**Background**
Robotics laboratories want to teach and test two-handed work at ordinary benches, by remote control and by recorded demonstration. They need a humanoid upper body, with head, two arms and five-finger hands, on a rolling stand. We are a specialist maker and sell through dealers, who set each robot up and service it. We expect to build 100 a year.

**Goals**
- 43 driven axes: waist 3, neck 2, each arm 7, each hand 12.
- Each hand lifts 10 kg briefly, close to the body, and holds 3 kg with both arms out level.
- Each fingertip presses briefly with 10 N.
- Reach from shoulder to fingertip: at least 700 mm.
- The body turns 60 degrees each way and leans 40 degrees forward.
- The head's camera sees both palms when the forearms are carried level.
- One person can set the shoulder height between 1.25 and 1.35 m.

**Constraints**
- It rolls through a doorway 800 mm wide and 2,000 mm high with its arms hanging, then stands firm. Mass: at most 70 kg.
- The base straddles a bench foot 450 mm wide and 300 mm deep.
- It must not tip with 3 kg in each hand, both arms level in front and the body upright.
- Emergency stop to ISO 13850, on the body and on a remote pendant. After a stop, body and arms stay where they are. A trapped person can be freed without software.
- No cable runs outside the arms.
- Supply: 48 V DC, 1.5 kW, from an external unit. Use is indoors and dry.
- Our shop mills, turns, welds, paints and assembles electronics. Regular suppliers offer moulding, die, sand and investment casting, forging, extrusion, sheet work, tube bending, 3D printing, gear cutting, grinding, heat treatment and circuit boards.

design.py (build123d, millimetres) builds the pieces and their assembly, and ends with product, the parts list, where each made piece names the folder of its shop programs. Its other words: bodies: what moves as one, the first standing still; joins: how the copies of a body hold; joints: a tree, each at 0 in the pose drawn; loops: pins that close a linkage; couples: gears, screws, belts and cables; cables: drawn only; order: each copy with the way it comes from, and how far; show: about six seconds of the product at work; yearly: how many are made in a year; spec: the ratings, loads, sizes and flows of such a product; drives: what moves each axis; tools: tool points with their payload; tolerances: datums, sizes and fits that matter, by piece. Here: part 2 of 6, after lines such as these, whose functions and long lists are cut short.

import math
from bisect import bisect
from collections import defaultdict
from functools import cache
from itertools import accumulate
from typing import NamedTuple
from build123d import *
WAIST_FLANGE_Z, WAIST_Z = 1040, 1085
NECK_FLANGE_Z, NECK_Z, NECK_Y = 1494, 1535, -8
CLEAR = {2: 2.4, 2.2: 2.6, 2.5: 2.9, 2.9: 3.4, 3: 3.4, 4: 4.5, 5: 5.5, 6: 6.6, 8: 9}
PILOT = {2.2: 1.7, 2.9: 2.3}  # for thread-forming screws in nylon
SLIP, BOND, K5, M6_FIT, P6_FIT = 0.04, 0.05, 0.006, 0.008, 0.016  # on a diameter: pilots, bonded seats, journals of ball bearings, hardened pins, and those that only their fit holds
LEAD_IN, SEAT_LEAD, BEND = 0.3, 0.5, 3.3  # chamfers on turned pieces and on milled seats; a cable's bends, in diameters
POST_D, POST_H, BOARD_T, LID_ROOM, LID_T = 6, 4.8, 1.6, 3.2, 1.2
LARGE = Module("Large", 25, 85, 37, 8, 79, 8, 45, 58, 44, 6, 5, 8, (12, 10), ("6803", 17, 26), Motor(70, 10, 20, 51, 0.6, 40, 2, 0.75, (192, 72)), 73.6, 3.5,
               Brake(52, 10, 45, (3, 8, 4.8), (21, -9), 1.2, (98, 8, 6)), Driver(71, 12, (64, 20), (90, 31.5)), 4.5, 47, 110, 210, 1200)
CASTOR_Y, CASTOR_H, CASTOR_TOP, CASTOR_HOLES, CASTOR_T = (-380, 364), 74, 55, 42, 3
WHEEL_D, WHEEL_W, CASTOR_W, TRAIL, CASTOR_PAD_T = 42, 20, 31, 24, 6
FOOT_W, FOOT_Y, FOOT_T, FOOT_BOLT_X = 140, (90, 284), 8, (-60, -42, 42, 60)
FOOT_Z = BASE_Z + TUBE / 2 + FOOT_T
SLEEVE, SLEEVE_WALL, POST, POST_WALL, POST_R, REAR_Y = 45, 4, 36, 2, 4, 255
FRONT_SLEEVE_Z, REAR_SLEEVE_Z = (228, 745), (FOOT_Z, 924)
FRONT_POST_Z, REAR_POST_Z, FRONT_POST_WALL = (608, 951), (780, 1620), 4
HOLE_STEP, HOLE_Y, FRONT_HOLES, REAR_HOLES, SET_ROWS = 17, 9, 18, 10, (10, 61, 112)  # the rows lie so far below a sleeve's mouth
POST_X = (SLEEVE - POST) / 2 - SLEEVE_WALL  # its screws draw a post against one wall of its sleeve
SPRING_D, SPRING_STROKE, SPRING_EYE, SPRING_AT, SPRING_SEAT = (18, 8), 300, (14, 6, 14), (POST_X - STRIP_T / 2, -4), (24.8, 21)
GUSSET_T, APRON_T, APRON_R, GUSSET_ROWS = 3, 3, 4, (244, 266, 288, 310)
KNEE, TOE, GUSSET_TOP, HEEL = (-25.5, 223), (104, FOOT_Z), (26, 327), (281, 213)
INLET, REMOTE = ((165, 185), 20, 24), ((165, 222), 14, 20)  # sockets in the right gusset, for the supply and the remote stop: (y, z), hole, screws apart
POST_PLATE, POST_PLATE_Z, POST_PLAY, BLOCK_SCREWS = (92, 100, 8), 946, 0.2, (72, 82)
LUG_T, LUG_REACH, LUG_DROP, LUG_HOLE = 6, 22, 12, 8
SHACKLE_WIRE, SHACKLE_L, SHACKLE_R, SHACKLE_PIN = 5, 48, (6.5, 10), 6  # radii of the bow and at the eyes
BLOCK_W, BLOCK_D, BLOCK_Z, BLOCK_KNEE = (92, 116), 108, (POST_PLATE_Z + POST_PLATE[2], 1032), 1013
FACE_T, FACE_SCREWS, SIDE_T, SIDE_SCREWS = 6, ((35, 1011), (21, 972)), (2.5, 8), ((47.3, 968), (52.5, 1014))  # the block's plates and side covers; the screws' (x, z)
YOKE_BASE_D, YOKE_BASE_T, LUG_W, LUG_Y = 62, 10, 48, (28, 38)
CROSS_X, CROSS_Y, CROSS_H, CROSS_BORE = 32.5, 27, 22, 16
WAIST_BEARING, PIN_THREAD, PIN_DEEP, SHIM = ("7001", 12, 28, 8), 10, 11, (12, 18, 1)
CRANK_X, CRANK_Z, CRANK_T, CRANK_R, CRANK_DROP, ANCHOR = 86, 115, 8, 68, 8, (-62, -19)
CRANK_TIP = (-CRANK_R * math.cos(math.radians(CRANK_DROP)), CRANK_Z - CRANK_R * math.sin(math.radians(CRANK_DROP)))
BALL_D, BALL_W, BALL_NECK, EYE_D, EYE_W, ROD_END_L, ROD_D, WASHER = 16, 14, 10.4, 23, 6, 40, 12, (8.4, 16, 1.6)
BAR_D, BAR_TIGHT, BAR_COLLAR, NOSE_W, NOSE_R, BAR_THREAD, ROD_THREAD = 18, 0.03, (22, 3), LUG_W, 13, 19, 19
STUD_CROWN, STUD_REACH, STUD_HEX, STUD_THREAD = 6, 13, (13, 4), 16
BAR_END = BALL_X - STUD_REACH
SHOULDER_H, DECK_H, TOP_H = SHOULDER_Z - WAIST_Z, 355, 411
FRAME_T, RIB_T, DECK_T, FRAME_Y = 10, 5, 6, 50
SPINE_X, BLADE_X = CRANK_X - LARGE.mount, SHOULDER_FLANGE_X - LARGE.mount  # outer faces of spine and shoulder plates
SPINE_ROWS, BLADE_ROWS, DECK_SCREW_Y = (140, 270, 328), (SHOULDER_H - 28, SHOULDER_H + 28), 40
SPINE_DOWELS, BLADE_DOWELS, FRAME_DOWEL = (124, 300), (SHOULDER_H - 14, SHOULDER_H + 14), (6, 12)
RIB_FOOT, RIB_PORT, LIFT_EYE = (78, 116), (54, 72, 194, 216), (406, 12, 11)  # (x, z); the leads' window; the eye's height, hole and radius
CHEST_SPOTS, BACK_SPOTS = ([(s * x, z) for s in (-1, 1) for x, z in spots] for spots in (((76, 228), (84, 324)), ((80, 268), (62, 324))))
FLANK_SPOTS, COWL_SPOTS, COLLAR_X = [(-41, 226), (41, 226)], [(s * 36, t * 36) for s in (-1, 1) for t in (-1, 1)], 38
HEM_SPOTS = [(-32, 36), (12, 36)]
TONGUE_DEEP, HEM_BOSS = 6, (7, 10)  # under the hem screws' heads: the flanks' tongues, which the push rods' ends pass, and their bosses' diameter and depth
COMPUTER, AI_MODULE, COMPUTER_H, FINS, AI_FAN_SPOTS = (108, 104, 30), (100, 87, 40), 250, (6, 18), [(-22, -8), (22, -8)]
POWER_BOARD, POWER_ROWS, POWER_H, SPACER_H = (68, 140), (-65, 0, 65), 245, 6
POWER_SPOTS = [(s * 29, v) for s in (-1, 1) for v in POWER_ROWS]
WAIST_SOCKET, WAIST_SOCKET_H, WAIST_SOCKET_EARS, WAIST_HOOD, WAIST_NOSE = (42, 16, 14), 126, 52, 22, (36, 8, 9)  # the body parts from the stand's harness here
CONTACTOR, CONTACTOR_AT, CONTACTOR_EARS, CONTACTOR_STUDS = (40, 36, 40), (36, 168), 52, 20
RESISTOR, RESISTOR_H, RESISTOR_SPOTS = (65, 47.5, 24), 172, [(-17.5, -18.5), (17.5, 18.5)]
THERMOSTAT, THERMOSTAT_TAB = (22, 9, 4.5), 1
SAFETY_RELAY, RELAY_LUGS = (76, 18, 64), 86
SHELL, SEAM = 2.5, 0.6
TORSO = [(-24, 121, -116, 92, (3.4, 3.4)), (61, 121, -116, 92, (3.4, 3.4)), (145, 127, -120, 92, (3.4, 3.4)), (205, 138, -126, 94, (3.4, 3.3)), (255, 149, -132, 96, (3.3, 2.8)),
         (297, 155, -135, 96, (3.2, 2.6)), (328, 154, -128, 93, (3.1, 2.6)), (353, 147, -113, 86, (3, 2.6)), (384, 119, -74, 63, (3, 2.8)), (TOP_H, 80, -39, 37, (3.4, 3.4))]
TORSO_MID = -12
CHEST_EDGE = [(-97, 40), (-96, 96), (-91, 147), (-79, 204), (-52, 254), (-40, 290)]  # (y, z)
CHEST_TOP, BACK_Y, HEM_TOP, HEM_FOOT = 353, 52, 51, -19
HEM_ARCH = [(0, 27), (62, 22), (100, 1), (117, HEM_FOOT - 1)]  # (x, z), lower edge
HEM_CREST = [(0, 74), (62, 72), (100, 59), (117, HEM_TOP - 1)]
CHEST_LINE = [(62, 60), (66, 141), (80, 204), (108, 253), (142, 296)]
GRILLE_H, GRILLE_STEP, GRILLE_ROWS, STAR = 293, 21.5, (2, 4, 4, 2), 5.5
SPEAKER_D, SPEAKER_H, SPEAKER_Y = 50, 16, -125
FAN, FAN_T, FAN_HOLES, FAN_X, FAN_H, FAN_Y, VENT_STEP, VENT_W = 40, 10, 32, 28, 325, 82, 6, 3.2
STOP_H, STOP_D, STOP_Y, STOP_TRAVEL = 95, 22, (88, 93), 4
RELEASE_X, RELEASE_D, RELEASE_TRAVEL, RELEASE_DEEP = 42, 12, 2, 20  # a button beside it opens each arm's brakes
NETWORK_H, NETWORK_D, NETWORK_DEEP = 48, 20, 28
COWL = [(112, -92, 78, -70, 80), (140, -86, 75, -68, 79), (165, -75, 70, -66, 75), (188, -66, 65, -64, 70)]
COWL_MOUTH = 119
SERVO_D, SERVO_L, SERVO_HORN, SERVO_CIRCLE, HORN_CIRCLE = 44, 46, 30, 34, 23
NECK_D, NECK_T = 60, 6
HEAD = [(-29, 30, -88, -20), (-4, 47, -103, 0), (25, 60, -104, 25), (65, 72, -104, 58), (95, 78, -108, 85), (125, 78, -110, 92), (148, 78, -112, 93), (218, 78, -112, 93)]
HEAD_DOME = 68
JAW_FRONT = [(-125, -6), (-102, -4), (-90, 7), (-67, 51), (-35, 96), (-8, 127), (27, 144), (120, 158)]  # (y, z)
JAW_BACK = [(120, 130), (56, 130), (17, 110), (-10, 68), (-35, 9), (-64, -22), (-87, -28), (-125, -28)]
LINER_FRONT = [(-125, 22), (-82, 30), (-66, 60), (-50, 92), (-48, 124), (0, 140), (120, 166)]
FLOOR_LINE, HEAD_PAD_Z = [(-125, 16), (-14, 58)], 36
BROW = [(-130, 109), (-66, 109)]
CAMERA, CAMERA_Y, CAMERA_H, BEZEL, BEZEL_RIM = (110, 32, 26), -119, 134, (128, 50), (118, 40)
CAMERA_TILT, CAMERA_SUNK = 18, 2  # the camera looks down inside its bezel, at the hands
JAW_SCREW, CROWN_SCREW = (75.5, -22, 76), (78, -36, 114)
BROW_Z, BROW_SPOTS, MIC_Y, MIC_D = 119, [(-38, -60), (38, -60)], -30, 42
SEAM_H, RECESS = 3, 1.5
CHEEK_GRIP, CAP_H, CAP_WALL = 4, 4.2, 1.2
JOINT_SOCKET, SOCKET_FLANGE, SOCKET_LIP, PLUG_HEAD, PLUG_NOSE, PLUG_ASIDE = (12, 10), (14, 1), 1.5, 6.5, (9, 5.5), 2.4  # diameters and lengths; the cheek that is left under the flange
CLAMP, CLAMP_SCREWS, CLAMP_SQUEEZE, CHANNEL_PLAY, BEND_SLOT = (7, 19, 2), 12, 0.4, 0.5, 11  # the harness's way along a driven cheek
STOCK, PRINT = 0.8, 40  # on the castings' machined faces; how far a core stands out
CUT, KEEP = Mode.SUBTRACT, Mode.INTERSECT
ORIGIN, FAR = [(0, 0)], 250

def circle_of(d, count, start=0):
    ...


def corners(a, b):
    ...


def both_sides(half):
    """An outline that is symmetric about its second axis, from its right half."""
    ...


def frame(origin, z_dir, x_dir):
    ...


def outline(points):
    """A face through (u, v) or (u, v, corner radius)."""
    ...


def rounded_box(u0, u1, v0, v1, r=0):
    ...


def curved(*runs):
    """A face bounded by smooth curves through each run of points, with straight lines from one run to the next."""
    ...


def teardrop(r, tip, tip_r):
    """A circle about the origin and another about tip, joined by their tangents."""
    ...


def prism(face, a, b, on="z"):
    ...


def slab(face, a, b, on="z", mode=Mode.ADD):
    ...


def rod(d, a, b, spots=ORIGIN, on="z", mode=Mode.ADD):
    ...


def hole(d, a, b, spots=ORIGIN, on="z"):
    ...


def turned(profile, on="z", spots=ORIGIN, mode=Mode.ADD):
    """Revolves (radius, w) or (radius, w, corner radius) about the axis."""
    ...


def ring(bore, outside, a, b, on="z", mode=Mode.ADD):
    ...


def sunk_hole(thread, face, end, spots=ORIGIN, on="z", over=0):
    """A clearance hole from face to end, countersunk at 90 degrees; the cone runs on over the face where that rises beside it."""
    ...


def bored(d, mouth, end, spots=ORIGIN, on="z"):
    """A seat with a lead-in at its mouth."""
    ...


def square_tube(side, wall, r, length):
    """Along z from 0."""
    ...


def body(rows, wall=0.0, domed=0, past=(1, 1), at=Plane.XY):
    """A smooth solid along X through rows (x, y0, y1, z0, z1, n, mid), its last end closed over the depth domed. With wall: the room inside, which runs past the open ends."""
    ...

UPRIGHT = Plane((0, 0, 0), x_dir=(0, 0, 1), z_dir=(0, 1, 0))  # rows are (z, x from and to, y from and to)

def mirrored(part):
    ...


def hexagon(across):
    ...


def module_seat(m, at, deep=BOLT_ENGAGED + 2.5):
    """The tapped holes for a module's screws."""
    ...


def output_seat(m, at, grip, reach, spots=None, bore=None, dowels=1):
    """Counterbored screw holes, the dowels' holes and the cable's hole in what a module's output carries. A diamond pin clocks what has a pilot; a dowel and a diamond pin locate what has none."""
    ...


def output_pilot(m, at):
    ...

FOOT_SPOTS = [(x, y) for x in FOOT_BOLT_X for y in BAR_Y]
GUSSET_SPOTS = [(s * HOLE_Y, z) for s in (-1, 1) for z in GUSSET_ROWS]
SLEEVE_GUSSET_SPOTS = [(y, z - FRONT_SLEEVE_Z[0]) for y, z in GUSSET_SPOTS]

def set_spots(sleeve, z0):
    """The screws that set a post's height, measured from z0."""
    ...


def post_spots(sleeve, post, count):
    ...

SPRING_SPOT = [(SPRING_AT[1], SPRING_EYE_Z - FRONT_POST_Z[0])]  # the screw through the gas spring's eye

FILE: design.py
@cache
def make_gas_spring_rod():
    """It stands on z = 0."""
    with BuildPart() as plunger:
        turned([(0, 0), (SPRING_D[1] / 2, 0, 1), (SPRING_D[1] / 2, SPRING_STROKE + 20), (0, SPRING_STROKE + 20)])
    return plunger.part


@cache
def make_castor_pad():
    half = CASTOR_TOP / 2 + 1
    with BuildPart() as pad:
        slab(rounded_box(-half, half, -half, half, 5), 0, CASTOR_PAD_T)
        hole(5, 0, CASTOR_PAD_T, corners(CASTOR_HOLES, CASTOR_HOLES))
    return pad.part


@cache
def make_castor_top():
    with BuildPart() as top:
        slab(rounded_box(-CASTOR_TOP / 2, CASTOR_TOP / 2, -CASTOR_TOP / 2, CASTOR_TOP / 2, 5), CASTOR_H - CASTOR_T, CASTOR_H)
        turned([(0, CASTOR_H - 12), (14, CASTOR_H - 12), (14, CASTOR_H - 8), (10, CASTOR_H - 8), (10, CASTOR_H - CASTOR_T), (0, CASTOR_H - CASTOR_T)])  # swivel race
        hole(CLEAR[5], 0, CASTOR_H, corners(CASTOR_HOLES, CASTOR_HOLES))
    return top.part


@cache
def make_castor_body():
    """The wheel trails at -y."""
    top = CASTOR_H - CASTOR_T - 6
    with BuildPart() as shell:
        slab(outline([(-26, top, 5), (32, top, 8), (32, 14, 4), (-8, 14), (-20, 9, 6), (-38, 14, 8), (-36, 36, 10)]), -CASTOR_W / 2, CASTOR_W / 2, "x")
        rod(44, top - 9, top)
        rod(32, top, top + 2)
        turned([(0, CASTOR_H - 12.05), (14.05, CASTOR_H - 12.05), (14.05, CASTOR_H - 7.95), (10.05, CASTOR_H - 7.95), (10.05, CASTOR_H), (0, CASTOR_H)], mode=CUT)
        hole(WHEEL_D + 6, -WHEEL_W / 2 - 0.5, WHEEL_W / 2 + 0.5, [(-TRAIL, WHEEL_D / 2)], "x")
        rod(8, -CASTOR_W / 2, CASTOR_W / 2, [(-TRAIL, WHEEL_D / 2)], "x")
        slab(rounded_box(2, 29, 34, 52), -25, 25, "x", CUT)
        turned([(0, 4), (15, 4), (15, 9), (12, 13), (5, 13), (5, 55), (0, 55)], spots=[(0, 15.5)])
    return shell.part


@cache
def make_castor_wheel():
    with BuildPart() as wheel:
        turned([(4.05, -WHEEL_W / 2), (WHEEL_D / 2, -WHEEL_W / 2, 3), (WHEEL_D / 2, WHEEL_W / 2, 3), (4.05, WHEEL_W / 2)], "x")
    return wheel.part


@cache
def make_castor_thumbwheel():
    with BuildPart() as wheel:
        slab(rounded_box(-16, 16, 2.5, 28.5, 5), 34, 51.9)
        hole(10, 34, 52, [(0, 15.5)])
    return wheel.part


@cache
def make_foot_plate():
    with BuildPart() as plate:
        slab(rounded_box(-FOOT_W / 2, FOOT_W / 2, *FOOT_Y, 6), 0, FOOT_T)
        hole(CLEAR[6], 0, FOOT_T, FOOT_SPOTS)
    return plate.part


GUSSET = [TOE, (HEEL[0], FOOT_Z), (*HEEL, 3), (*GUSSET_TOP, 3), (KNEE[0], GUSSET_TOP[1], 2), (*KNEE, APRON_R + APRON_T)]


@cache
def make_left_gusset():
    with BuildPart() as plate:
        slab(outline(GUSSET), 0, GUSSET_T)
        hole(CLEAR[5], 0, GUSSET_T, GUSSET_SPOTS)
    return plate.part


@cache
def make_right_gusset():
    with BuildPart() as plate:
        add(make_left_gusset())
        for (y, z), d, apart in (INLET, REMOTE):
            hole(d, 0, GUSSET_T, [(y, z)])
            hole(3, 0, GUSSET_T, [(y + u, z + v) for u, v in corners(apart, apart)])
    return plate.part


APRON_SLOPE = math.atan2(KNEE[1] - TOE[1], TOE[0] - KNEE[0])
APRON_BEND = math.pi / 2 - APRON_SLOPE
APRON_LEGS = (GUSSET_TOP[1] - KNEE[1], math.dist(KNEE, TOE))  # to the bend's outer corner


@cache
def make_apron():
    """Closes the front and the underside between the gussets."""
    inward = (APRON_T * math.sin(APRON_SLOPE), APRON_T * math.cos(APRON_SLOPE))
    inner_knee = (KNEE[0] + APRON_T, KNEE[1] + APRON_T * math.tan(APRON_BEND / 2))
    with BuildPart() as strip:
        slab(outline([(KNEE[0], GUSSET_TOP[1]), (*KNEE, APRON_R + APRON_T), TOE, (TOE[0] + inward[0], TOE[1] + inward[1]), (*inner_knee, APRON_R), (KNEE[0] + APRON_T, GUSSET_TOP[1])]), -SLEEVE / 2, SLEEVE / 2, "x")
    return strip.part


ROOF_SLOPE = math.atan2(GUSSET_TOP[1] - HEEL[1], HEEL[0] - GUSSET_TOP[0])
ROOF_L = math.floor((REAR_Y - SLEEVE / 2 - GUSSET_TOP[0]) / math.cos(ROOF_SLOPE))


@cache
def make_roof():
    """Closes the top between the gussets."""
    with BuildPart() as strip:
        slab(rounded_box(-SLEEVE / 2, SLEEVE / 2, 0, ROOF_L), 0, APRON_T)
    return strip.part


def sleeve_tube(span):
    with BuildPart() as sleeve:
        add(square_tube(SLEEVE, SLEEVE_WALL, SLEEVE_WALL + 2, span[1] - span[0]))
        hole(CLEAR[5], 0, SLEEVE, set_spots(span, span[0]), "x")
    return sleeve.part


@cache
def make_front_sleeve():
    with BuildPart() as sleeve:
        add(sleeve_tube(FRONT_SLEEVE_Z))
        hole(CLEAR[5], -SLEEVE, SLEEVE, SLEEVE_GUSSET_SPOTS, "x")
    return sleeve.part


@cache
def make_rear_sleeve():
    with BuildPart() as sleeve:
        add(sleeve_tube(REAR_SLEEVE_Z))
    return sleeve.part


@cache
def make_front_post():
    with BuildPart() as post:
        add(square_tube(POST, FRONT_POST_WALL, POST_R, FRONT_POST_Z[1] - FRONT_POST_Z[0]))
        hole(CLEAR[5], 0, POST, post_spots(FRONT_SLEEVE_Z, FRONT_POST_Z, FRONT_HOLES), "x")
        sunk_hole(6, -POST / 2, FRONT_POST_WALL - POST / 2, SPRING_SPOT, "x")
    return post.part


@cache
def make_rear_post():
    with BuildPart() as post:
        add(square_tube(POST, POST_WALL, POST_R, REAR_POST_Z[1] - REAR_POST_Z[0]))
        hole(CLEAR[5], 0, POST, post_spots(REAR_SLEEVE_Z, REAR_POST_Z, REAR_HOLES), "x")
    return post.part


@cache
def make_post_plate():
    """The post stands in it, and is welded from below and from above."""
    (w, d, t), half = POST_PLATE, (POST + POST_PLAY) / 2
    with BuildPart() as plate:
        slab(rounded_box(-w / 2, w / 2, -d / 2, d / 2, 4), 0, t)
        sunk_hole(6, 0, t, corners(*BLOCK_SCREWS))
        slab(rounded_box(POST_X - half, POST_X + half, -half, half, POST_R), 0, t, mode=CUT)
    return plate.part


@cache
def make_tether_lug():
    """Its hole is the origin."""
    with BuildPart() as lug:
        slab(outline([(LUG_REACH, 11.5), (-11.5, 11.5, 10), (-11.5, -11.5, 10), (LUG_REACH, -11.5)]), 0, LUG_T)
        hole(LUG_HOLE, 0, LUG_T)
    return lug.part


@cache
def make_shackle():
    """It hangs from its pin, which lies along x."""
    (low, high), half = SHACKLE_R, SHACKLE_WIRE / 2
    lean = math.degrees(math.atan2(high - low, SHACKLE_L - low))
    with BuildPart() as bow:
        with BuildLine(Plane.XZ) as wire:
            bend = CenterArc((0, low - SHACKLE_L), low, 180 + lean, 180 - 2 * lean)
            for end, way in ((bend @ 0, -(bend % 0)), (bend @ 1, bend % 1)):
                Line(end, end + way * (SHACKLE_L - low - 3.5))
        path = wire.wire()
        with BuildSketch(Plane(path @ 0, z_dir=path % 0)):
            Circle(half - 0.5)
        sweep(path=path)
        for s in (-1, 1):
            rod(13, s * (high - half - 0.5), s * (high + half), on="x")
        hole(SHACKLE_PIN, -FAR, 0, on="x")
        hole(SHACKLE_PIN + 0.4, 0, FAR, on="x")
    return bow.part


SHACKLE_HALF = SHACKLE_R[1] + SHACKLE_WIRE / 2


@cache
def make_shackle_pin():
    with BuildPart() as pin:
        turned([(0, -SHACKLE_HALF), (SHACKLE_PIN / 2, -SHACKLE_HALF), (SHACKLE_PIN / 2, SHACKLE_HALF), (5, SHACKLE_HALF), (5, SHACKLE_HALF + 3, 1), (0, SHACKLE_HALF + 3)], "x")
    return pin.part


@cache
def make_socket(size):
    """The panel's outer face is z = 0."""
    _, d, apart = size
    r, half = d / 2, apart / 2 + 4
    with BuildPart() as socket:
        turned([(0, -22), (r - 0.2, -22), (r - 0.2, 0), (r + 1, 0), (r + 1, 14), (r - 2, 14), (r - 2, 4), (0, 4)])
        slab(rounded_box(-half, half, -half, half, 3), 0, 3)
        hole(CLEAR[3], 0, 3, corners(apart, apart))
    return socket.part


# ================================================================ waist
YAW_FRAME = frame((0, 0, 0), (0, 0, -1), (1, 0, 0))  # at the yaw module's output face
YOKE_H = WAIST_Z - WAIST_FLANGE_Z
BLOCK_HALF, (BLOCK_LOW, BLOCK_HIGH) = BLOCK_D / 2 - FACE_T, (z - WAIST_FLANGE_Z for z in BLOCK_Z)
FACE_SPOTS = [(s * x, z - WAIST_FLANGE_Z) for s in (-1, 1) for x, z in FACE_SCREWS]


def block_outline(corner, inset=(0, 0)):
    foot, top = (w / 2 - t for w, t in zip(BLOCK_W, inset))
    return outline(both_sides([(foot, BLOCK_LOW), (top, BLOCK_KNEE - WAIST_FLANGE_Z - inset[1], 20), (top, BLOCK_HIGH, corner)]))


@cache
def make_waist_block():
    with BuildPart() as block:
        slab(block_outline(0, SIDE_T), -BLOCK_HALF, BLOCK_HALF, "y")
        hole(LARGE.od + 0.6, 0, LARGE.mount, on=YAW_FRAME)
        bored(LARGE.body_d, -LARGE.mount, BLOCK_LOW)
        module_seat(LARGE, YAW_FRAME)
        hole(6, BLOCK_LOW, BLOCK_LOW + 16, corners(*BLOCK_SCREWS))
        for s in (-1, 1):
            hole(4, s * BLOCK_HALF, s * (BLOCK_HALF - 9), FACE_SPOTS, "y")
        hole(3, -FAR, FAR, [(0, z - WAIST_FLANGE_Z) for _, z in SIDE_SCREWS], "x")
    return block.part


@cache
def make_waist_face_plate():
    with BuildPart() as plate:
        slab(block_outline(2), 0, FACE_T)
        sunk_hole(4, FACE_T, 0, FACE_SPOTS)
    return plate.part


@cache
def make_waist_side_cover():
    """It lies between the face plates."""
    with BuildPart() as cover:
        slab(block_outline(SIDE_T[1] - 1), 0.3 - BLOCK_HALF, BLOCK_HALF - 0.3, "y")
        slab(block_outline(0, SIDE_T), -FAR, FAR, "y", CUT)
        slab(rounded_box(0, FAR, -FAR, FAR), -FAR, FAR, mode=KEEP)
        for x, z in SIDE_SCREWS:
            hole(CLEAR[3], 0, FAR, [(0, z - WAIST_FLANGE_Z)], "x")
            hole(6.5, x, FAR, [(0, z - WAIST_FLANGE_Z)], "x")
    return cover.part


WAIST_YOKE_FRAME = Pos(0, 0, -YOKE_H) * YAW_FRAME


@cache
def make_waist_yoke():
    """The lower fork of the cross joint, with a nose for the anchor bar; the joint's centre is its origin."""
    _, _, seat, width = WAIST_BEARING
    floor, foot, (y, z) = YOKE_BASE_T - YOKE_H, -YOKE_H - RECESS, ANCHOR
    half = LUG_W / 2
    with BuildPart() as yoke:
        with BuildSketch(Plane.XY.offset(foot)) as plan:
            Circle(YOKE_BASE_D / 2)
            Rectangle(LUG_W, 2 * LUG_Y[1])
            fillet(plan.vertices().filter_by_position(Axis.Y, -LUG_Y[0], LUG_Y[0]).filter_by(lambda v: abs(v.X) < half + 1), 9)
        extrude(amount=floor - foot)
        for s in (-1, 1):
            slab(outline(both_sides([(half, floor), (half, half, half - 0.1)])), s * LUG_Y[0], s * LUG_Y[1], "y")
        slab(outline([(-LUG_Y[1], foot), (-LUG_Y[1], z + NOSE_R), (y - NOSE_R, z + NOSE_R, 12), (y - NOSE_R, z - NOSE_R + 2, 10), (-LUG_Y[1] - 6, foot, 10)]), -half, half, "x")
        output_pilot(LARGE, WAIST_YOKE_FRAME)
        bored(BAR_D, NOSE_W / 2, -NOSE_W, [ANCHOR], "x")
        hole(seat - 3, -LUG_Y[1], LUG_Y[1], on="y")
        for s in (-1, 1):
            bored(seat, s * LUG_Y[1], s * (LUG_Y[1] - width), on="y")
        hole(seat + 2 * SEAT_LEAD, -LUG_Y[1], -90, on="y")
        output_seat(LARGE, WAIST_YOKE_FRAME, CHEEK_GRIP, YOKE_BASE_T)
    return yoke.part


@cache
def make_waist_cross():
    half = CROSS_H / 2
    with BuildPart() as cross:
        slab(outline(both_sides([(half, -CROSS_Y, 2), (half, -half - 2, 6), (CROSS_X, -half - 2, 2), (CROSS_X, half + 2, 2), (half, half + 2, 6), (half, CROSS_Y, 2)])), -half, half)
        hole(CROSS_BORE, -half, half)
        for s in (-1, 1):
            hole(PIN_THREAD, s * CROSS_X, s * (CROSS_X - PIN_DEEP - 5), on="x")
            hole(PIN_THREAD, s * CROSS_Y, s * (CROSS_Y - PIN_DEEP - 5), on="y")
    return cross.part


PIN_SHOULDER = LUG_Y[1] - CROSS_Y + SHIM[2]


@cache
def make_waist_pin():
    """A low-head shoulder screw; z = 0 is the end of its shoulder."""
    r = (WAIST_BEARING[1] - BOND) / 2
    with BuildPart() as pin:
        turned([(0, -PIN_DEEP), (PIN_THREAD / 2, -PIN_DEEP), (PIN_THREAD / 2, 0), (r, 0), (r, PIN_SHOULDER), (r + 2.4, PIN_SHOULDER), (r + 2.4, PIN_SHOULDER + 4), (0, PIN_SHOULDER + 4)])
        slab(hexagon(6), PIN_SHOULDER - 1, PIN_SHOULDER + 4, mode=CUT)
    return pin.part


@cache
def make_anchor_bar():
    """Its middle is pressed into the yoke's nose, up to its collar. The ball studs' hexagons seat on its ends."""
    end, seat, r, nose, (collar, t) = BAR_END, STUD_HEX[0] / 2, (BAR_D + BAR_TIGHT) / 2, NOSE_W / 2, BAR_COLLAR
    with BuildPart() as bar:
        turned([(0, -end), (seat, -end), (seat + 0.5, 2 - end), (r - 0.3, -nose - 1), (r, -nose), (r, nose), (collar / 2, nose), (collar / 2, nose + t), (r - 0.3, nose + t), (seat + 0.5, end - 2), (seat, end), (0, end)])
        for s in (-1, 1):
            hole(8, s * end, s * (end - BAR_THREAD))
    return bar.part


@cache
def make_waist_crank():
    """In its module's frame, with the tip along x."""
    with BuildPart() as crank:
        slab(teardrop(YOKE_BASE_D / 2, (CRANK_R, 0), 11), -CRANK_T, RECESS)
        output_pilot(LARGE, Location())
        hole(WASHER[1] + 0.5, -CRANK_T, WASHER[2] - CRANK_T, [(CRANK_R, 0)])  # a hardened washer spreads the ball's clamping force
        hole(8, -CRANK_T, RECESS, [(CRANK_R, 0)])
        output_seat(LARGE, Location(), CHEEK_GRIP, CRANK_T, bore=24)
    return crank.part


@cache
def make_rod_end():
    """Its eye is the origin, the ball's bore lies along x, the stud points along z."""
    with BuildPart() as end:
        rod(EYE_D, -EYE_W / 2, EYE_W / 2, on="x")
        rod(8, EYE_D / 2 - 1.5, ROD_END_L)
        Sphere(BALL_D / 2 + 0.03, mode=CUT)
    return end.part


@cache
def make_rod_end_ball():
    """With necks, for 25 degrees of tilt."""
    with BuildPart() as ball:
        with BuildSketch():
            Circle(BALL_D / 2)
            Rectangle(BALL_W, BALL_NECK)
            Rectangle(BALL_W, BALL_D, mode=KEEP)
            with Locations((0, 4.025)):
                Rectangle(BALL_W, BALL_D, align=(Align.CENTER, Align.MIN), mode=KEEP)
        revolve(axis=Axis.X)
    return ball.part


@cache
def make_rod_end_stud():
    """Ball and stud in one, for 25 degrees of tilt; the ball's centre is the origin, and the thread points along -x."""
    (across, high), tip = STUD_HEX, -STUD_REACH - STUD_THREAD
    with BuildPart() as stud:
        with BuildSketch():
            Circle(BALL_D / 2)
            add(outline([(0, 0), (tip, 0), (tip, 3), (tip + 1, 4), (-STUD_REACH, 4), (-STUD_REACH, BALL_NECK / 2), (0, BALL_NECK / 2)][::-1]))
            add(rounded_box(tip, STUD_CROWN, 0, BALL_D), mode=KEEP)
        revolve(axis=Axis.X)
        slab(hexagon(across), -STUD_REACH, high - STUD_REACH, "x")
    return stud.part

ROD_L, ROD_GAP, LOCK_NUT_H = math.dist(ANCHOR, CRANK_TIP), 26, 4  # from eye to eye; from an eye to the push rod


@cache
def make_push_rod():
    length = ROD_L - 2 * ROD_GAP
    with BuildPart() as tube:
        turned([(0, 0), (ROD_D / 2 - LEAD_IN, 0), (ROD_D / 2, LEAD_IN), (ROD_D / 2, length - LEAD_IN), (ROD_D / 2 - LEAD_IN, length), (0, length)])
        hole(8, 0, ROD_THREAD)
        hole(8, length - ROD_THREAD, length)
    return tube.part


# ================================================================ torso frame
def lateral(x, z, side=1):
    """The frame of a module whose output looks outward, on that side."""
    return frame((side * x, 0, z), (-side, 0, 0), (0, side, 0))


SPINE_MID, BLADE_MID = SPINE_X - FRAME_T / 2, BLADE_X - FRAME_T / 2
RIB_SPOTS = [(s * x, z) for s in (-1, 1) for x, rows in ((SPINE_MID, SPINE_ROWS), (BLADE_MID, BLADE_ROWS)) for z in rows]
RIB_DOWELS = [(s * x, z) for s in (-1, 1) for x, rows in ((SPINE_MID, SPINE_DOWELS), (BLADE_MID, BLADE_DOWELS)) for z in rows]
FRAME_DOWEL_IN = FRAME_DOWEL[1] - RIB_T
CONTACTOR_SPOTS = [(s * CONTACTOR_AT[0] + t * CONTACTOR_EARS / 2, CONTACTOR_AT[1]) for s in (-1, 1) for t in (-1, 1)]
WAIST_SOCKET_SPOTS = [(s * WAIST_SOCKET_EARS / 2, WAIST_SOCKET_H) for s in (-1, 1)]
RELAY_SPOTS, LEAD_SLOT_H = [(s * RELAY_LUGS / 2, POWER_H) for s in (-1, 1)], 167
DECK_SPOTS = corners(2 * SPINE_MID, 2 * DECK_SCREW_Y)


def ear_spots(size):
    """The four screws of a computer."""
    return [(x, COMPUTER_H + z) for x, z in corners(size[0] + 10, 32)]


@cache
def make_spine_plate():
    _, _, seat, width = WAIST_BEARING
    inner = SPINE_X - FRAME_T
    with BuildPart() as plate:
        slab(outline(both_sides([(19, -19, 18), (19, 50, 30), (FRAME_Y, 92, 30), (FRAME_Y, DECK_H)])), inner, SPINE_X, "x")
        webs = [POWER_H + v for v in POWER_ROWS]
        for low, high in zip(webs, [*webs[1:], DECK_H - 6]):
            slab(rounded_box(-31, 31, low + 8, high - 8, 10), inner, SPINE_X, "x", CUT)
        slab(rounded_box(-18, 18, LEAD_SLOT_H - 5.5, LEAD_SLOT_H + 5.5, 5), inner, SPINE_X, "x", CUT)
        hole(seat - 3, inner, SPINE_X, on="x")
        bored(seat, SPINE_X, SPINE_X - width, on="x")
        bored(LARGE.body_d, SPINE_X, inner, [(0, CRANK_Z)], "x")
        module_seat(LARGE, lateral(CRANK_X, CRANK_Z), FRAME_T)
        hole(4, inner, SPINE_X, FLANK_SPOTS + RELAY_SPOTS, "x")
        hole(3, inner, SPINE_X, [(y, POWER_H + z) for y, z in POWER_SPOTS], "x")
        for s in (-1, 1):
            hole(5, s * FRAME_Y, s * (FRAME_Y - 12), [(SPINE_MID, z) for z in SPINE_ROWS], "y")
            hole(FRAME_DOWEL[0], s * FRAME_Y, s * (FRAME_Y - FRAME_DOWEL_IN - 1), [(SPINE_MID, z) for z in SPINE_DOWELS], "y")
        hole(4, DECK_H - 11, DECK_H, [(SPINE_MID, s * DECK_SCREW_Y) for s in (-1, 1)])
    return plate.part


@cache
def make_shoulder_plate():
    """In its module's frame."""
    a, b = LARGE.mount, LARGE.mount + FRAME_T
    with BuildPart() as plate:
        slab(outline(both_sides([(32, -47, 8), (FRAME_Y, -36), (FRAME_Y, 36), (32, 47, 8)])), a, b)
        bored(LARGE.body_d, a, b)
        module_seat(LARGE, Location(), FRAME_T)
        hole(3, a, b, COWL_SPOTS)
        for s in (-1, 1):
            hole(5, s * FRAME_Y, s * (FRAME_Y - 12), [(z - SHOULDER_H, (a + b) / 2) for z in BLADE_ROWS], "x")
            hole(FRAME_DOWEL[0], s * FRAME_Y, s * (FRAME_Y - FRAME_DOWEL_IN - 1), [(z - SHOULDER_H, (a + b) / 2) for z in BLADE_DOWELS], "x")
    return plate.part


def rib_plate(computer):
    """It ties the spine plates together down to the cranks. A dowel and a diamond pin hold each plate square, so no piece is matched to another."""
    low, high, (x0, x1, z0, z1) = SHOULDER_H - 36, SHOULDER_H + 36, RIB_PORT
    with BuildPart() as plate:
        slab(outline(both_sides([(SPINE_X + 6, RIB_FOOT[1], 6), (RIB_FOOT[0], 150, 10), (RIB_FOOT[0], z0 - 4, 20), (92, 250, 12), (92, low, 8), (BLADE_X + 3, low, 3), (BLADE_X + 3, high, 3)])), 0, RIB_T)
        slab(rounded_box(-26, 26, 204, high - 16, 10), 0, RIB_T, mode=CUT)
        for s in (-1, 1):
            slab(rounded_box(*sorted((s * 52, s * 114)), low + 14, high - 28, 8), 0, RIB_T, mode=CUT)
            slab(rounded_box(*sorted((s * x0, s * x1)), z0, z1, 6), 0, RIB_T, mode=CUT)
        hole(CLEAR[5], 0, RIB_T, RIB_SPOTS)
        hole(FRAME_DOWEL[0], 0, RIB_T, RIB_DOWELS)
        hole(4, 0, RIB_T, ear_spots(computer))
    return plate.part


@cache
def make_front_rib():
    with BuildPart() as plate:
        add(rib_plate(AI_MODULE))
        hole(CLEAR[2.9], 0, RIB_T, CHEST_SPOTS)
        hole(4, 0, RIB_T, CONTACTOR_SPOTS + WAIST_SOCKET_SPOTS)
    return plate.part


@cache
def make_back_rib():
    """Its eye stands out of the collar behind the neck: a hoist lifts the body onto the stand by it."""
    z, eye, r = LIFT_EYE
    with BuildPart() as plate:
        add(rib_plate(COMPUTER))
        slab(outline(both_sides([(3 * r, SHOULDER_H + 30), (r, DECK_H + 16, 30), (r, z + r, r - 0.1)])), 0, RIB_T)
        hole(eye, 0, RIB_T, [(0, z)])
        hole(4, 0, RIB_T, BACK_SPOTS + [(x, RESISTOR_H + z) for x, z in RESISTOR_SPOTS])
        hole(9, 0, RIB_T, CHEST_SPOTS)  # for the screwdriver
    return plate.part


@cache
def make_neck_deck():
    with BuildPart() as deck:
        slab(rounded_box(-SPINE_X, SPINE_X, -FRAME_Y + 3, FRAME_Y - 3, 5), 0, DECK_T)
        hole(CLEAR[4], 0, DECK_T, DECK_SPOTS)
        hole(CLEAR[3], 0, DECK_T, circle_of(SERVO_CIRCLE, 4, 45))
        hole(4, 0, DECK_T, [(-COLLAR_X, 0), (COLLAR_X, 0)])
        hole(18, 0, DECK_T)
    return deck.part


@cache
def make_computer(size, fins):
    """A finned case on four feet, with an ear at each side; it stands on z = 0."""
    w, h, t = size
    with BuildPart() as case:
        slab(rounded_box(-w / 2, w / 2, -h / 2, h / 2, 6), 6, t)
        slab(rounded_box(-w / 2 - 10, w / 2 + 10, -23, 23, 3), 6, 8)
        spots = corners(w + 10, 32)
        rod(9, 0, 6, spots)
        hole(CLEAR[4], 0, t, spots)
        for k in range(-4, 5):
            slab(rounded_box(k * 9 - 2.5, k * 9 + 2.5, -h, h), t - fins, t, mode=CUT)
    return case.part


@cache
def make_ai_module():
    """Its own two fans blow into its fins."""
    with BuildPart() as case:
        add(make_computer(AI_MODULE, FINS[1]))
        with Locations(*[(u, v, AI_MODULE[2]) for u, v in AI_FAN_SPOTS]):
            add(make_fan_frame())
    return case.part


@cache
def make_contactor():
    """It stands on z = 0, with its two main studs on top."""
    w, h, t = CONTACTOR
    with BuildPart() as case:
        slab(rounded_box(-w / 2, w / 2, -h / 2, h / 2, 5), 0, t)
        slab(rounded_box(-CONTACTOR_EARS / 2 - 5, CONTACTOR_EARS / 2 + 5, -6, 6, 4), 0, 3)
        hole(CLEAR[4], 0, 3, circle_of(CONTACTOR_EARS, 2))
        rod(9, t, t + 6, circle_of(CONTACTOR_STUDS, 2))
    return case.part


@cache
def make_brake_resistor():
    w, h, t = RESISTOR
    with BuildPart() as case:
        slab(rounded_box(-w / 2, w / 2, -h / 2, h / 2), 0, 3)
        slab(outline(both_sides([(13, 3), (13, t, 8)])), -w / 2, w / 2, "x")
        hole(CLEAR[4], 0, 3, RESISTOR_SPOTS)
    return case.part


@cache
def make_safety_relay():
    """It stands on z = 0, with a lug at each end."""
    w, h, t = SAFETY_RELAY
    with BuildPart() as case:
        slab(outline(both_sides([(w / 2, 0), (w / 2, t - 16), (22.5, t - 16), (22.5, t)])), -h / 2, h / 2, "y")
        slab(rounded_box(-RELAY_LUGS / 2 - 5, RELAY_LUGS / 2 + 5, -6, 6, 4), 0, 3)
        hole(CLEAR[4], 0, 3, circle_of(RELAY_LUGS, 2))
    return case.part


def plain_board(size, spots, screw_hole):
    with BuildPart() as pcb:
        slab(rounded_box(-size[0] / 2, size[0] / 2, -size[1] / 2, size[1] / 2), 0, BOARD_T)
        hole(screw_hole, 0, BOARD_T, spots)
    return pcb.part


@cache
def make_power_board():
    with BuildPart() as pcb:
        add(plain_board(POWER_BOARD, POWER_SPOTS, 3.2))
    return pcb.part


def waist_nose(play=0):
    """Where the waist's plug enters its socket: a section across y, with one corner cut as a key."""
    u, low, high = WAIST_NOSE[0] / 2 + play, (WAIST_SOCKET[2] - WAIST_NOSE[2]) / 2 - play, (WAIST_SOCKET[2] + WAIST_NOSE[2]) / 2 + play
    return outline([(-u, low), (u, low), (u, high - 3), (u - 3, high), (-u, high)])


@cache
def make_waist_socket():
    """It stands on z = 0, with its mouth toward -y."""
    w, h, t = WAIST_SOCKET
    with BuildPart() as socket:
        slab(rounded_box(-w / 2, w / 2, 0, t, 1.5), -h / 2, h / 2, "y")
        slab(rounded_box(-WAIST_SOCKET_EARS / 2 - 5, WAIST_SOCKET_EARS / 2 + 5, -5, 5, 4), 0, 3)
        hole(CLEAR[4], 0, 3, circle_of(WAIST_SOCKET_EARS, 2))
        slab(waist_nose(0.05), -h / 2, WAIST_NOSE[1] - h / 2, "y", CUT)
    return socket.part


@cache
def make_waist_plug():
    """In its socket's frame; its hood clamps the harness."""
    w, h, t = WAIST_SOCKET
    with BuildPart() as plug:
        slab(rounded_box(-w / 2, w / 2, 0.5, t, 3), -h / 2 - WAIST_HOOD, -h / 2, "y")
        slab(waist_nose(), -h / 2, WAIST_NOSE[1] - h / 2 - 0.5, "y")
    return plug.part


@cache
def make_thermostat():
    """Its metal tab lies on the brake resistor's foot, under one of its screws, which is the origin."""
    w, h, t = THERMOSTAT
    with BuildPart() as switch:
        slab(rounded_box(4.5 - w, 4.5, -h / 2, h / 2, 1), 0, THERMOSTAT_TAB)
        slab(rounded_box(4.5 - w, -5, -h / 2, h / 2, 1), THERMOSTAT_TAB, t)
        hole(CLEAR[4], 0, t)
    return switch.part


@cache
def make_speaker():
    """Its rim is z = 0."""
    r = SPEAKER_D / 2
    with BuildPart() as speaker:
        turned([(0, 5), (8, 5), (r - 3, 0), (r, 0), (r, 3), (15, 9), (15, SPEAKER_H), (0, SPEAKER_H)])
    return speaker.part


@cache
def make_fan_frame():
    with BuildPart() as fan:
        slab(rounded_box(-FAN / 2, FAN / 2, -FAN / 2, FAN / 2, 3), 0, FAN_T)
        hole(FAN - 2, 0, FAN_T)
        for u, v in ((FAN / 2 - 0.5, 1.2), (1.2, FAN / 2 - 0.5)):
            slab(rounded_box(-u, u, -v, v), 0, 1.5)
        rod(18, 0, 1.5)
        rod(3, 0, 8)
        hole(CLEAR[2.9], 0, FAN_T, corners(FAN_HOLES, FAN_HOLES))
    return fan.part


@cache
def make_fan_rotor():
    with BuildPart() as rotor:
        rod(19, 2, FAN_T - 0.5)
        with Locations(*[Rot(Z=k * 360 / 7) * Pos(13, 0, 5.8) * Rot(X=35) for k in range(7)]):
            Box(9.5, 9, 0.8)
        hole(3.05, 0, 8.05)
    return rotor.part


@cache
def make_stop_button():
    """The panel's outer face is z = 0."""
    with BuildPart() as button:
        turned([(0, -34), (STOP_D / 2, -34), (STOP_D / 2, 0), (14.5, 0), (14.5, 6), (7.05, 6), (7.05, 0), (8.55, 0), (8.55, -2 - STOP_TRAVEL), (0, -2 - STOP_TRAVEL)])
    return button.part


@cache
def make_stop_button_head():
    with BuildPart() as mushroom:
        turned([(0, -2), (8.5, -2), (8.5, 0), (7, 0), (7, 14), (20, 14), (20, 24, 6), (0, 26)])
    return mushroom.part


@cache
def make_release_button():
    """The panel's outer face is z = 0. Its rim guards the plunger."""
    r = RELEASE_D / 2
    with BuildPart() as button:
        turned([(0, -RELEASE_DEEP), (r, -RELEASE_DEEP), (r, 0), (r + 2, 0), (r + 2, 3), (4.05, 3), (4.05, 1), (4.85, 1), (4.85, -1 - RELEASE_TRAVEL), (0, -1 - RELEASE_TRAVEL)])
    return button.part


@cache
def make_release_plunger():
    with BuildPart() as plunger:
        turned([(0, -1), (4.8, -1), (4.8, 1), (4, 1), (4, 3, 0.5), (0, 3)])
    return plunger.part


@cache
def make_network_socket():
    """An RJ45 coupler; the panel's outer face is z = 0."""
    r = NETWORK_D / 2
    with BuildPart() as socket:
        turned([(0, -NETWORK_DEEP), (r, -NETWORK_DEEP), (r, 0), (r + 3, 0), (r + 3, 3, 1), (0, 3)])
        slab(outline(both_sides([(2, -5.5), (2, -3.4), (5.9, -3.4), (5.9, 3.5)])), -12, 3, mode=CUT)
    return socket.part


# ================================================================ torso shells


@cache
def torso(wall=0):
    return body([(z, -a, a, front, back, n, TORSO_MID) for z, a, front, back, n in TORSO], wall, past=(1, -SHELL), at=UPRIGHT)


@cache
def cowl(wall=0):
    """In the torso's frame, on the left."""
    return body([(x, front, back, SHOULDER_H + low, SHOULDER_H + high, 2.2, SHOULDER_H) for x, front, back, low, high in COWL], wall, past=(1, -SHELL))


@cache
def torso_shell():
    """With the openings that the cowls fill."""
    return torso().cut(torso(SHELL)).cut(cowl(-SEAM), cowl(-SEAM).mirror(Plane.YZ))


def arch(line, lift=0):
    """All below an edge of the hem band, at the front."""
    run = [(x, z + lift) for x, z in both_sides(line[::-1])]
    return prism(curved(run, [(run[-1][0], -60), (run[0][0], -60)]), -FAR, TORSO_MID - 18, "y")


def below(z):
    return prism(rounded_box(-FAR, FAR, -FAR, FAR), -100, z)


def bosses(d, a, b, spots, on):
    """Posts that grow out of the torso's wall."""
    for spot in spots:
        add(prism(Pos(*spot) * Face(Wire.make_circle(d / 2)), a, b, on) & torso(SHELL / 2))


@cache
def make_chest_panel():
    stars = [((k - (count - 1) / 2) * GRILLE_STEP, GRILLE_H + (1.5 - row) * (GRILLE_STEP - 1.5)) for row, count in enumerate(GRILLE_ROWS) for k in range(count)]
    star = outline([p for pair in zip(circle_of(2 * STAR, 4), circle_of(STAR, 4, 45)) for p in pair])
    with BuildPart() as panel:
        add(torso_shell() & prism(curved(CHEST_EDGE, [(CHEST_EDGE[-1][0], CHEST_TOP), (-FAR, CHEST_TOP)], [(-FAR, CHEST_EDGE[0][1])]), -FAR, FAR, "x"))
        add([arch(HEM_CREST, SEAM), below(HEM_TOP + SEAM)], mode=CUT)
        for s in (-1, 1):  # the two sunk lines
            add(prism(curved([(s * (x - 1.2), z) for x, z in CHEST_LINE], [(s * (x + 1.2), z - 1) for x, z in reversed(CHEST_LINE)]), -FAR, -30, "y").cut(torso(1)), mode=CUT)
        bosses(10, -FAR, -FRAME_Y - RIB_T, CHEST_SPOTS, "y")
        hole(PILOT[2.9], -FRAME_Y - RIB_T - 12, 0, CHEST_SPOTS, "y")
        add(prism(Pos(0, GRILLE_H) * Face(Wire.make_circle(SPEAKER_D / 2 + 2.5), [Wire.make_circle(SPEAKER_D / 2 - 2)]), -FAR, SPEAKER_Y + 3, "y") & torso(SHELL / 2))
        hole(SPEAKER_D + 0.3, SPEAKER_Y, 0, [(0, GRILLE_H)], "y")
        add([prism(Pos(*spot) * star, -FAR, SPEAKER_Y + 4 * (abs(spot[0]) > GRILLE_STEP or abs(spot[1] - GRILLE_H) > GRILLE_STEP), "y") for spot in stars], mode=CUT)
    return panel.part


HEM_SCREW_X = TORSO[0][1] + 0.3


@cache
def make_left_flank():
    edge = [(y + SEAM, z) for y, z in CHEST_EDGE]
    with BuildPart() as panel:
        add(torso_shell() & prism(curved(edge, [(BACK_Y, edge[-1][1]), (BACK_Y, edge[0][1])]), 0, FAR, "x"))
        add([arch(HEM_CREST, SEAM), below(HEM_TOP + SEAM)], mode=CUT)
        tongue = rounded_box(HEM_SPOTS[0][0] - 8, HEM_SPOTS[1][0] + 8, HEM_SPOTS[0][1] - 7, HEM_TOP + 14, 4)
        add((prism(tongue, HEM_SCREW_X - TONGUE_DEEP, FAR, "x") & torso(SHELL / 2)).cut(below(HEM_TOP + 2).cut(torso(SHELL + 0.2))))  # the hem band is screwed to it
        rod(HEM_BOSS[0], HEM_SCREW_X - HEM_BOSS[1], HEM_SCREW_X - TONGUE_DEEP, HEM_SPOTS, "x")
        hole(PILOT[2.9], 0, FAR, HEM_SPOTS, "x")
        bosses(12, SPINE_X, FAR, FLANK_SPOTS, "x")
        hole(CLEAR[4], 0, FAR, FLANK_SPOTS, "x")
        hole(8, SPINE_X + 4, FAR, FLANK_SPOTS, "x")
    return panel.part


@cache
def make_right_flank():
    return mirrored(make_left_flank())


@cache
def make_hem_band():
    with BuildPart() as band:
        add(torso().cut(torso(SHELL)) & below(HEM_TOP).fuse(arch(HEM_CREST)))
        add([arch(HEM_ARCH), below(HEM_FOOT)], mode=CUT)
        slab(rounded_box(-FAR, FAR, BACK_Y, FAR), -100, FAR, mode=CUT)
        for s in (-1, 1):
            rod(8, s * (HEM_SCREW_X - 1.8), s * HEM_SCREW_X, HEM_SPOTS, "x")
        hole(CLEAR[2.9], -FAR, FAR, HEM_SPOTS, "x")
    return band.part


FAN_SPOTS = [(s * FAN_X + x, FAN_H + z) for s in (-1, 1) for x, z in circle_of(FAN_HOLES * math.sqrt(2), 2, 45)]


@cache
def make_back_panel():
    """Its fans draw the air from the open hem up past both computers."""
    with BuildPart() as panel:
        add(torso_shell() & prism(rounded_box(-FAR, FAR, BACK_Y + SEAM, FAR), HEM_FOOT, CHEST_TOP))
        bosses(12, FRAME_Y + RIB_T, FAR, BACK_SPOTS, "y")
        hole(CLEAR[4], 0, FAR, BACK_SPOTS, "y")
        hole(8, FRAME_Y + RIB_T + 4, FAR, BACK_SPOTS, "y")
        bosses(7, FAN_Y - 3, FAR, FAN_SPOTS, "y")
        for s in (-1, 1):  # a duct from each fan to its vents
            add(prism(Pos(s * FAN_X, FAN_H) * Face(Wire.make_circle(FAN / 2 + 0.3), [Wire.make_circle(FAN / 2 - 1.4)]), FAN_Y - 3, FAR, "y") & torso(SHELL / 2))
        hole(PILOT[2.9], 0, FAN_Y + 5, FAN_SPOTS, "y")
        for d, spots in ((STOP_D, [(0, STOP_H)]), (RELEASE_D, [(s * RELEASE_X, STOP_H) for s in (-1, 1)]), (NETWORK_D, [(0, NETWORK_H)])):
            rod(d + 14, *STOP_Y, spots, "y")
            hole(d + 0.4, 0, FAR, spots, "y")
        rows = [VENT_STEP * (k - 2.5) for k in range(6)]
        vents = [(FAN_H + z, math.sqrt((FAN / 2 - 2) ** 2 - (abs(z) + VENT_W / 2) ** 2)) for z in rows]
        add([prism(rounded_box(s * FAN_X - half, s * FAN_X + half, z - VENT_W / 2, z + VENT_W / 2, 1.5), FRAME_Y + 10, FAR, "y") for s in (-1, 1) for z, half in vents], mode=CUT)
    return panel.part


@cache
def make_collar():
    """The black yoke over the shoulders."""
    spots, foot = [(-COLLAR_X, 0), (COLLAR_X, 0)], DECK_H + DECK_T
    with BuildPart() as panel:
        add(torso_shell().cut(below(CHEST_TOP + SEAM)))
        rod(12, foot, TOP_H - 1, spots)
        hole(CLEAR[4], foot, TOP_H, spots)
        hole(8, foot + 4, TOP_H, spots)
        hole(NECK_D + 5, TOP_H - 6, TOP_H + 1)
        slab(rounded_box(-LIFT_EYE[2] - 1, LIFT_EYE[2] + 1, FRAME_Y - 1, FRAME_Y + RIB_T + 1, 1), foot, TOP_H, mode=CUT)
    return panel.part


@cache
def make_left_cowl():
    spots = [(y, SHOULDER_H + z) for y, z in COWL_SPOTS]
    with BuildPart() as hood:
        add(cowl().cut(cowl(SHELL)))
        add(prism(rounded_box(-FAR, FAR, 0, 2 * FAR), BLADE_X, BLADE_X + 3, "x") & cowl(SHELL / 2))
        hole(LARGE.od + 2, 0, FAR, [(0, SHOULDER_H)], "x")
        hole(COWL_MOUTH, COWL[-1][0] - 8, FAR, [(0, SHOULDER_H)], "x")
        hole(CLEAR[3], BLADE_X, BLADE_X + 3, spots, "x")
        for s in (-1, 1):  # for the ends of the ribs
            slab(rounded_box(s * (FRAME_Y - 0.5), s * (FRAME_Y + RIB_T + 0.5), SHOULDER_H - 36.5, SHOULDER_H + 36.5), BLADE_X, BLADE_X + 3, "x", CUT)
    return hood.part


@cache
def make_right_cowl():
    return mirrored(make_left_cowl())


# ================================================================ neck
SERVO_BORE = 14  # the USB-C plugs of camera and microphones, 12.4 x 6.5, pass it
NECK_H = NECK_Z - NECK_FLANGE_Z
PITCH_HORN_X = SERVO_L / 2 + 1
PITCH_SERVO = frame((PITCH_HORN_X, NECK_Y, 0), (-1, 0, 0), (0, 1, 0))  # in the head's frame
HEAD_SPOTS = [(x, NECK_Y - 8 + y) for x, y in corners(26, 20)]


@cache
def make_neck_servo_case():
    """The horn's face is z = 0."""
    with BuildPart() as case:
        turned([(SERVO_HORN / 2 + 0.05, 2), (SERVO_D / 2, 2, 2), (SERVO_D / 2, SERVO_L + 2, 1), (SERVO_BORE / 2, SERVO_L + 2), (SERVO_BORE / 2, 9.05), (SERVO_HORN / 2 + 0.05, 9.05)])
        hole(3, SERVO_L - 5, SERVO_L + 2, circle_of(SERVO_CIRCLE, 4, 45))
    return case.part


@cache
def make_neck_servo_horn():
    with BuildPart() as horn:
        ring(SERVO_BORE, SERVO_HORN, 0, 9)
        hole(3, 0, 7, circle_of(HORN_CIRCLE, 4))
    return horn.part


@cache
def make_neck_bracket():
    """On the yaw servo's horn; its upright holds the pitch servo's back."""
    face, r, foot = -PITCH_HORN_X, SERVO_D / 2, 7.5
    with BuildPart() as bracket:
        rod(NECK_D, 0, NECK_T)
        slab(outline([(-foot, NECK_T), (foot, NECK_T), (foot, NECK_T + 5, 5), (NECK_Y + r + 2, NECK_T + 14, 8), (NECK_Y + r + 2, NECK_H), (NECK_Y + r, NECK_H + r, r - 2), (NECK_Y - r, NECK_H + r, r - 2), (NECK_Y - r, NECK_H - 16, 16), (-foot, NECK_T + 5, 5)]), face - 5, face, "x")
        hole(CLEAR[3], 0, NECK_T, circle_of(HORN_CIRCLE, 4))
        hole(SERVO_BORE + 2, 0, NECK_T)
        hole(CLEAR[3], face - 5, face, [(NECK_Y + y, NECK_H + z) for y, z in circle_of(SERVO_CIRCLE, 4, 45)], "x")
        hole(SERVO_BORE + 2, face - 5, face, [(NECK_Y, NECK_H)], "x")
    return bracket.part


@cache
def make_head_bracket():
    """In the head's frame: from the pitch servo's horn to the liner's pad."""
    r = SERVO_HORN / 2 + 2
    with BuildPart() as bracket:
        slab(outline([(NECK_Y - r, -r, r - 1), (NECK_Y + r, -r, r - 1), (NECK_Y + r, 12, 20), (NECK_Y + 8, HEAD_PAD_Z - 9, 8), (NECK_Y + 8, HEAD_PAD_Z), (NECK_Y - 24, HEAD_PAD_Z), (NECK_Y - 24, HEAD_PAD_Z - 9)]), PITCH_HORN_X, PITCH_HORN_X + 5, "x")
        slab(rounded_box(NECK_Y - 24, NECK_Y + 8, HEAD_PAD_Z - 5, HEAD_PAD_Z), -19, PITCH_HORN_X, "x")
        hole(CLEAR[3], 0, PITCH_HORN_X + 5, [(NECK_Y + y, z) for y, z in circle_of(HORN_CIRCLE, 4)], "x")
        hole(CLEAR[2.9], HEAD_PAD_Z - 5, HEAD_PAD_Z, HEAD_SPOTS)
        hole(SERVO_BORE, 0, PITCH_HORN_X + 5, [(NECK_Y, 0)], "x")
    return bracket.part


# ================================================================ head
@cache
def head(wall=0):
    return body([(z, -a, a, front, back, 2.7, (front + back) / 2) for z, a, front, back in HEAD], wall, HEAD_DOME, at=UPRIGHT)


def across(points, r=14):
    """A side view's outline, right through the head."""
    return prism(outline([(y, z, r if abs(y) < 100 and z < FAR else 0) for y, z in points]), -FAR, FAR, "x")


def screw_pads(screw):
    x, y, z = screw
    for s in (-1, 1):
        rod(7, s * (x - 2.2), s * x, [(y, z)], "x")
    hole(CLEAR[2.9], -FAR, FAR, [(y, z)], "x")


@cache
def make_jaw_frame():
    """The silver band from the chin, past the temples, round the back of the skull."""
    with BuildPart() as band:
        add(head().cut(head(SHELL)) & across(JAW_FRONT + JAW_BACK))
        screw_pads(JAW_SCREW)
    return band.part


@cache
def make_head_liner():
    """The black frame inside the band; its sloping floor covers the neck."""
    (y0, z0), (y1, z1) = FLOOR_LINE
    with BuildPart() as liner:
        add(head(SHELL + 0.4).cut(head(10)) & across(LINER_FRONT + [(y - 1, z + 2) for y, z in JAW_BACK], 10))
        add(head(6) & across([(y0, z0), (y1, z1), (y1, z1 - 4), (y0, z0 - 4)], 0))
        slab(outline([(NECK_Y - 24, HEAD_PAD_Z), (NECK_Y + 8, HEAD_PAD_Z), (NECK_Y + 8, z1 - 8), (y1 - 1, z1 - 2), (NECK_Y - 24, z1 - 9)]), -19, 19, "x")
        hole(PILOT[2.9], HEAD_PAD_Z, HEAD_PAD_Z + 10, HEAD_SPOTS)
        hole(PILOT[2.9], -FAR, FAR, [JAW_SCREW[1:], CROWN_SCREW[1:]], "x")
    return liner.part


CAMERA_AT, CAMERA_BACK = Pos(0, CAMERA_Y + CAMERA_SUNK, CAMERA_H) * Rot(X=CAMERA_TILT), CAMERA[2]  # in the head's frame
CAMERA_SPOTS = circle_of(45, 2)


def camera_window(w, h, r, z=0):
    return rounded_box(-w / 2, w / 2, z - h / 2, z + h / 2, r)


@cache
def make_crown():
    """The black skull cap, with the camera's bezel in its brow."""
    rim = [(JAW_FRONT[4][0] + 4, JAW_FRONT[4][1] + 6), *[(y - SEAM, z + SEAM) for y, z in JAW_FRONT[5:]]]
    with BuildPart() as cap:
        add(head() & across([*BROW, *rim, (120, FAR), (-130, FAR)], 8))
        for size, r, front, blend in ((BEZEL, 14, CAMERA_Y + 2, 3), (BEZEL_RIM, 12, CAMERA_Y - 3, 1.5)):
            slab(camera_window(*size, r, CAMERA_H), front, -60, "y")
            fillet(cap.faces().sort_by(Axis.Y)[0].edges(), blend)
        add(head(SHELL).cut(CAMERA_AT * prism(camera_window(CAMERA[0] + 6, CAMERA[1] + 6, 11), -20, CAMERA_BACK + 3, "y")), mode=CUT)
        back = CAMERA_AT * Pos(0, CAMERA_BACK, 0) * Rot(X=90)
        slab(camera_window(CAMERA[0] + 0.8, CAMERA[1] + 0.8, 9), 0, FAR, back, CUT)
        hole(CLEAR[3], -4, 0, CAMERA_SPOTS, back)
        hole(14, -4, 0, on=back)
        for spot in BROW_SPOTS:
            add(prism(Pos(*spot) * Face(Wire.make_circle(4)), BROW_Z + 2, FAR) & head(SHELL / 2))
        hole(PILOT[2.9], BROW_Z, BROW_Z + 13, BROW_SPOTS)
        screw_pads(CROWN_SCREW)
    return cap.part


@cache
def make_brow_plate():
    with BuildPart() as plate:
        slab(outline(both_sides([(46, CAMERA_Y + CAMERA_BACK + 5, 6), (60, -58, 20), (64, -4, 6)])), 0, 2)
        hole(CLEAR[2.9], 0, 2, BROW_SPOTS)
        hole(8, 0, 2, [(0, MIC_Y)])
    return plate.part


@cache
def make_microphone_array():
    """It hangs under z = 0."""
    with BuildPart() as puck:
        turned([(0, 0), (MIC_D / 2, 0), (MIC_D / 2 - 1, -19, 13), (0, -19)])
    return puck.part


@cache
def make_camera():
    """The middle of its face is the origin, and it looks along -y."""
    with BuildPart() as camera:
        slab(camera_window(*CAMERA[:2], 9), 0, CAMERA_BACK, "y")
        fillet(camera.faces().sort_by(Axis.Y)[0].edges(), 2)
        hole(11, 0, 1, [(x, 0) for x in (-44, -10, 10, 44)], "y")  # lenses and projector
        hole(3, CAMERA_BACK - 6, CAMERA_BACK, CAMERA_SPOTS, "y")
    return camera.part


# ================================================================ arms
def drum_frame(x):
    """A module across a link, with its output face at x."""
    return frame((x, 0, 0), (-1, 0, 0), (0, 1, 0))


def base_frame(f):
    return Pos(0, f.offset, f.top)


def cap_spots(f):
    return [(s * (f.cap[0] - 4.2) * math.cos(math.pi / 6), (f.cap[0] - 4.2) / 2 * -s) for s in (-1, 1)]


def channel_frame(f):
    """On the driven cheek's outside, with x toward the cap's tip."""
    return frame((f.outer, 0, 0), (1, 0, 0), (0, *f.cap[1]))


def cheek_frame(f):
    """The drum's output, clocked so that the harness's channel runs between two of its screws."""
    return channel_frame(f) * Pos(0, 0, f.inner - f.outer) * Rot(X=180) * Rot(Z=90)

def clamp_spots(f):
    return [(f.harness[0], s * CLAMP_SCREWS / 2) for s in (-1, 1)]


def channel(f, end):
    """From the drum's axis toward the plug."""
    r = (f.drum.harness + CHANNEL_PLAY) / 2
    return teardrop(r, (end, 0), r)


@cache
def fork_body(f):
    """The outer shape, with stock on the top."""
    top, r = f.top + RECESS + STOCK, f.base_d / 2
    rows = [(0, 0.4 - f.outer, f.outer - 0.4, 1 - f.r, f.r - 1, 6, 0), (f.top / 2, 0.4 - f.outer, f.outer - 0.4, f.offset / 2 + 3 - f.r, f.offset / 2 + f.r - 3, 4, f.offset / 2),
            *[(z, -r, r, f.offset - r, f.offset + r, 2, f.offset) for z in (top - 10, top)]]
    with BuildPart() as fork:
        turned([(0, -f.outer), (f.r, -f.outer, 6), (f.r, f.outer, 6), (0, f.outer)], "x")
        add(body(rows, at=UPRIGHT))
        slab(teardrop(*f.cap), -f.outer, f.outer, "x")
    return fork.part


def fork_slot(f):
    """As cast, with stock on the cheeks, and a groove in its roof from the base's axis to the joint's socket."""
    half, r, (_, y, z) = f.inner - STOCK, SOCKET_FLANGE[0] / 2 + 0.5, (channel_frame(f) * Pos(f.harness[1], 0)).position
    groove = prism(outline([(y - r, 0), (y + r, 0), (y + r, z + r - 1, r - 1), (y - r, z + r - 1, r - 1)]), 0, half, "x")
    return prism(outline(both_sides([(half, -FAR), (half, f.slot, f.arch)])), -FAR, FAR, "y").fuse(groove)
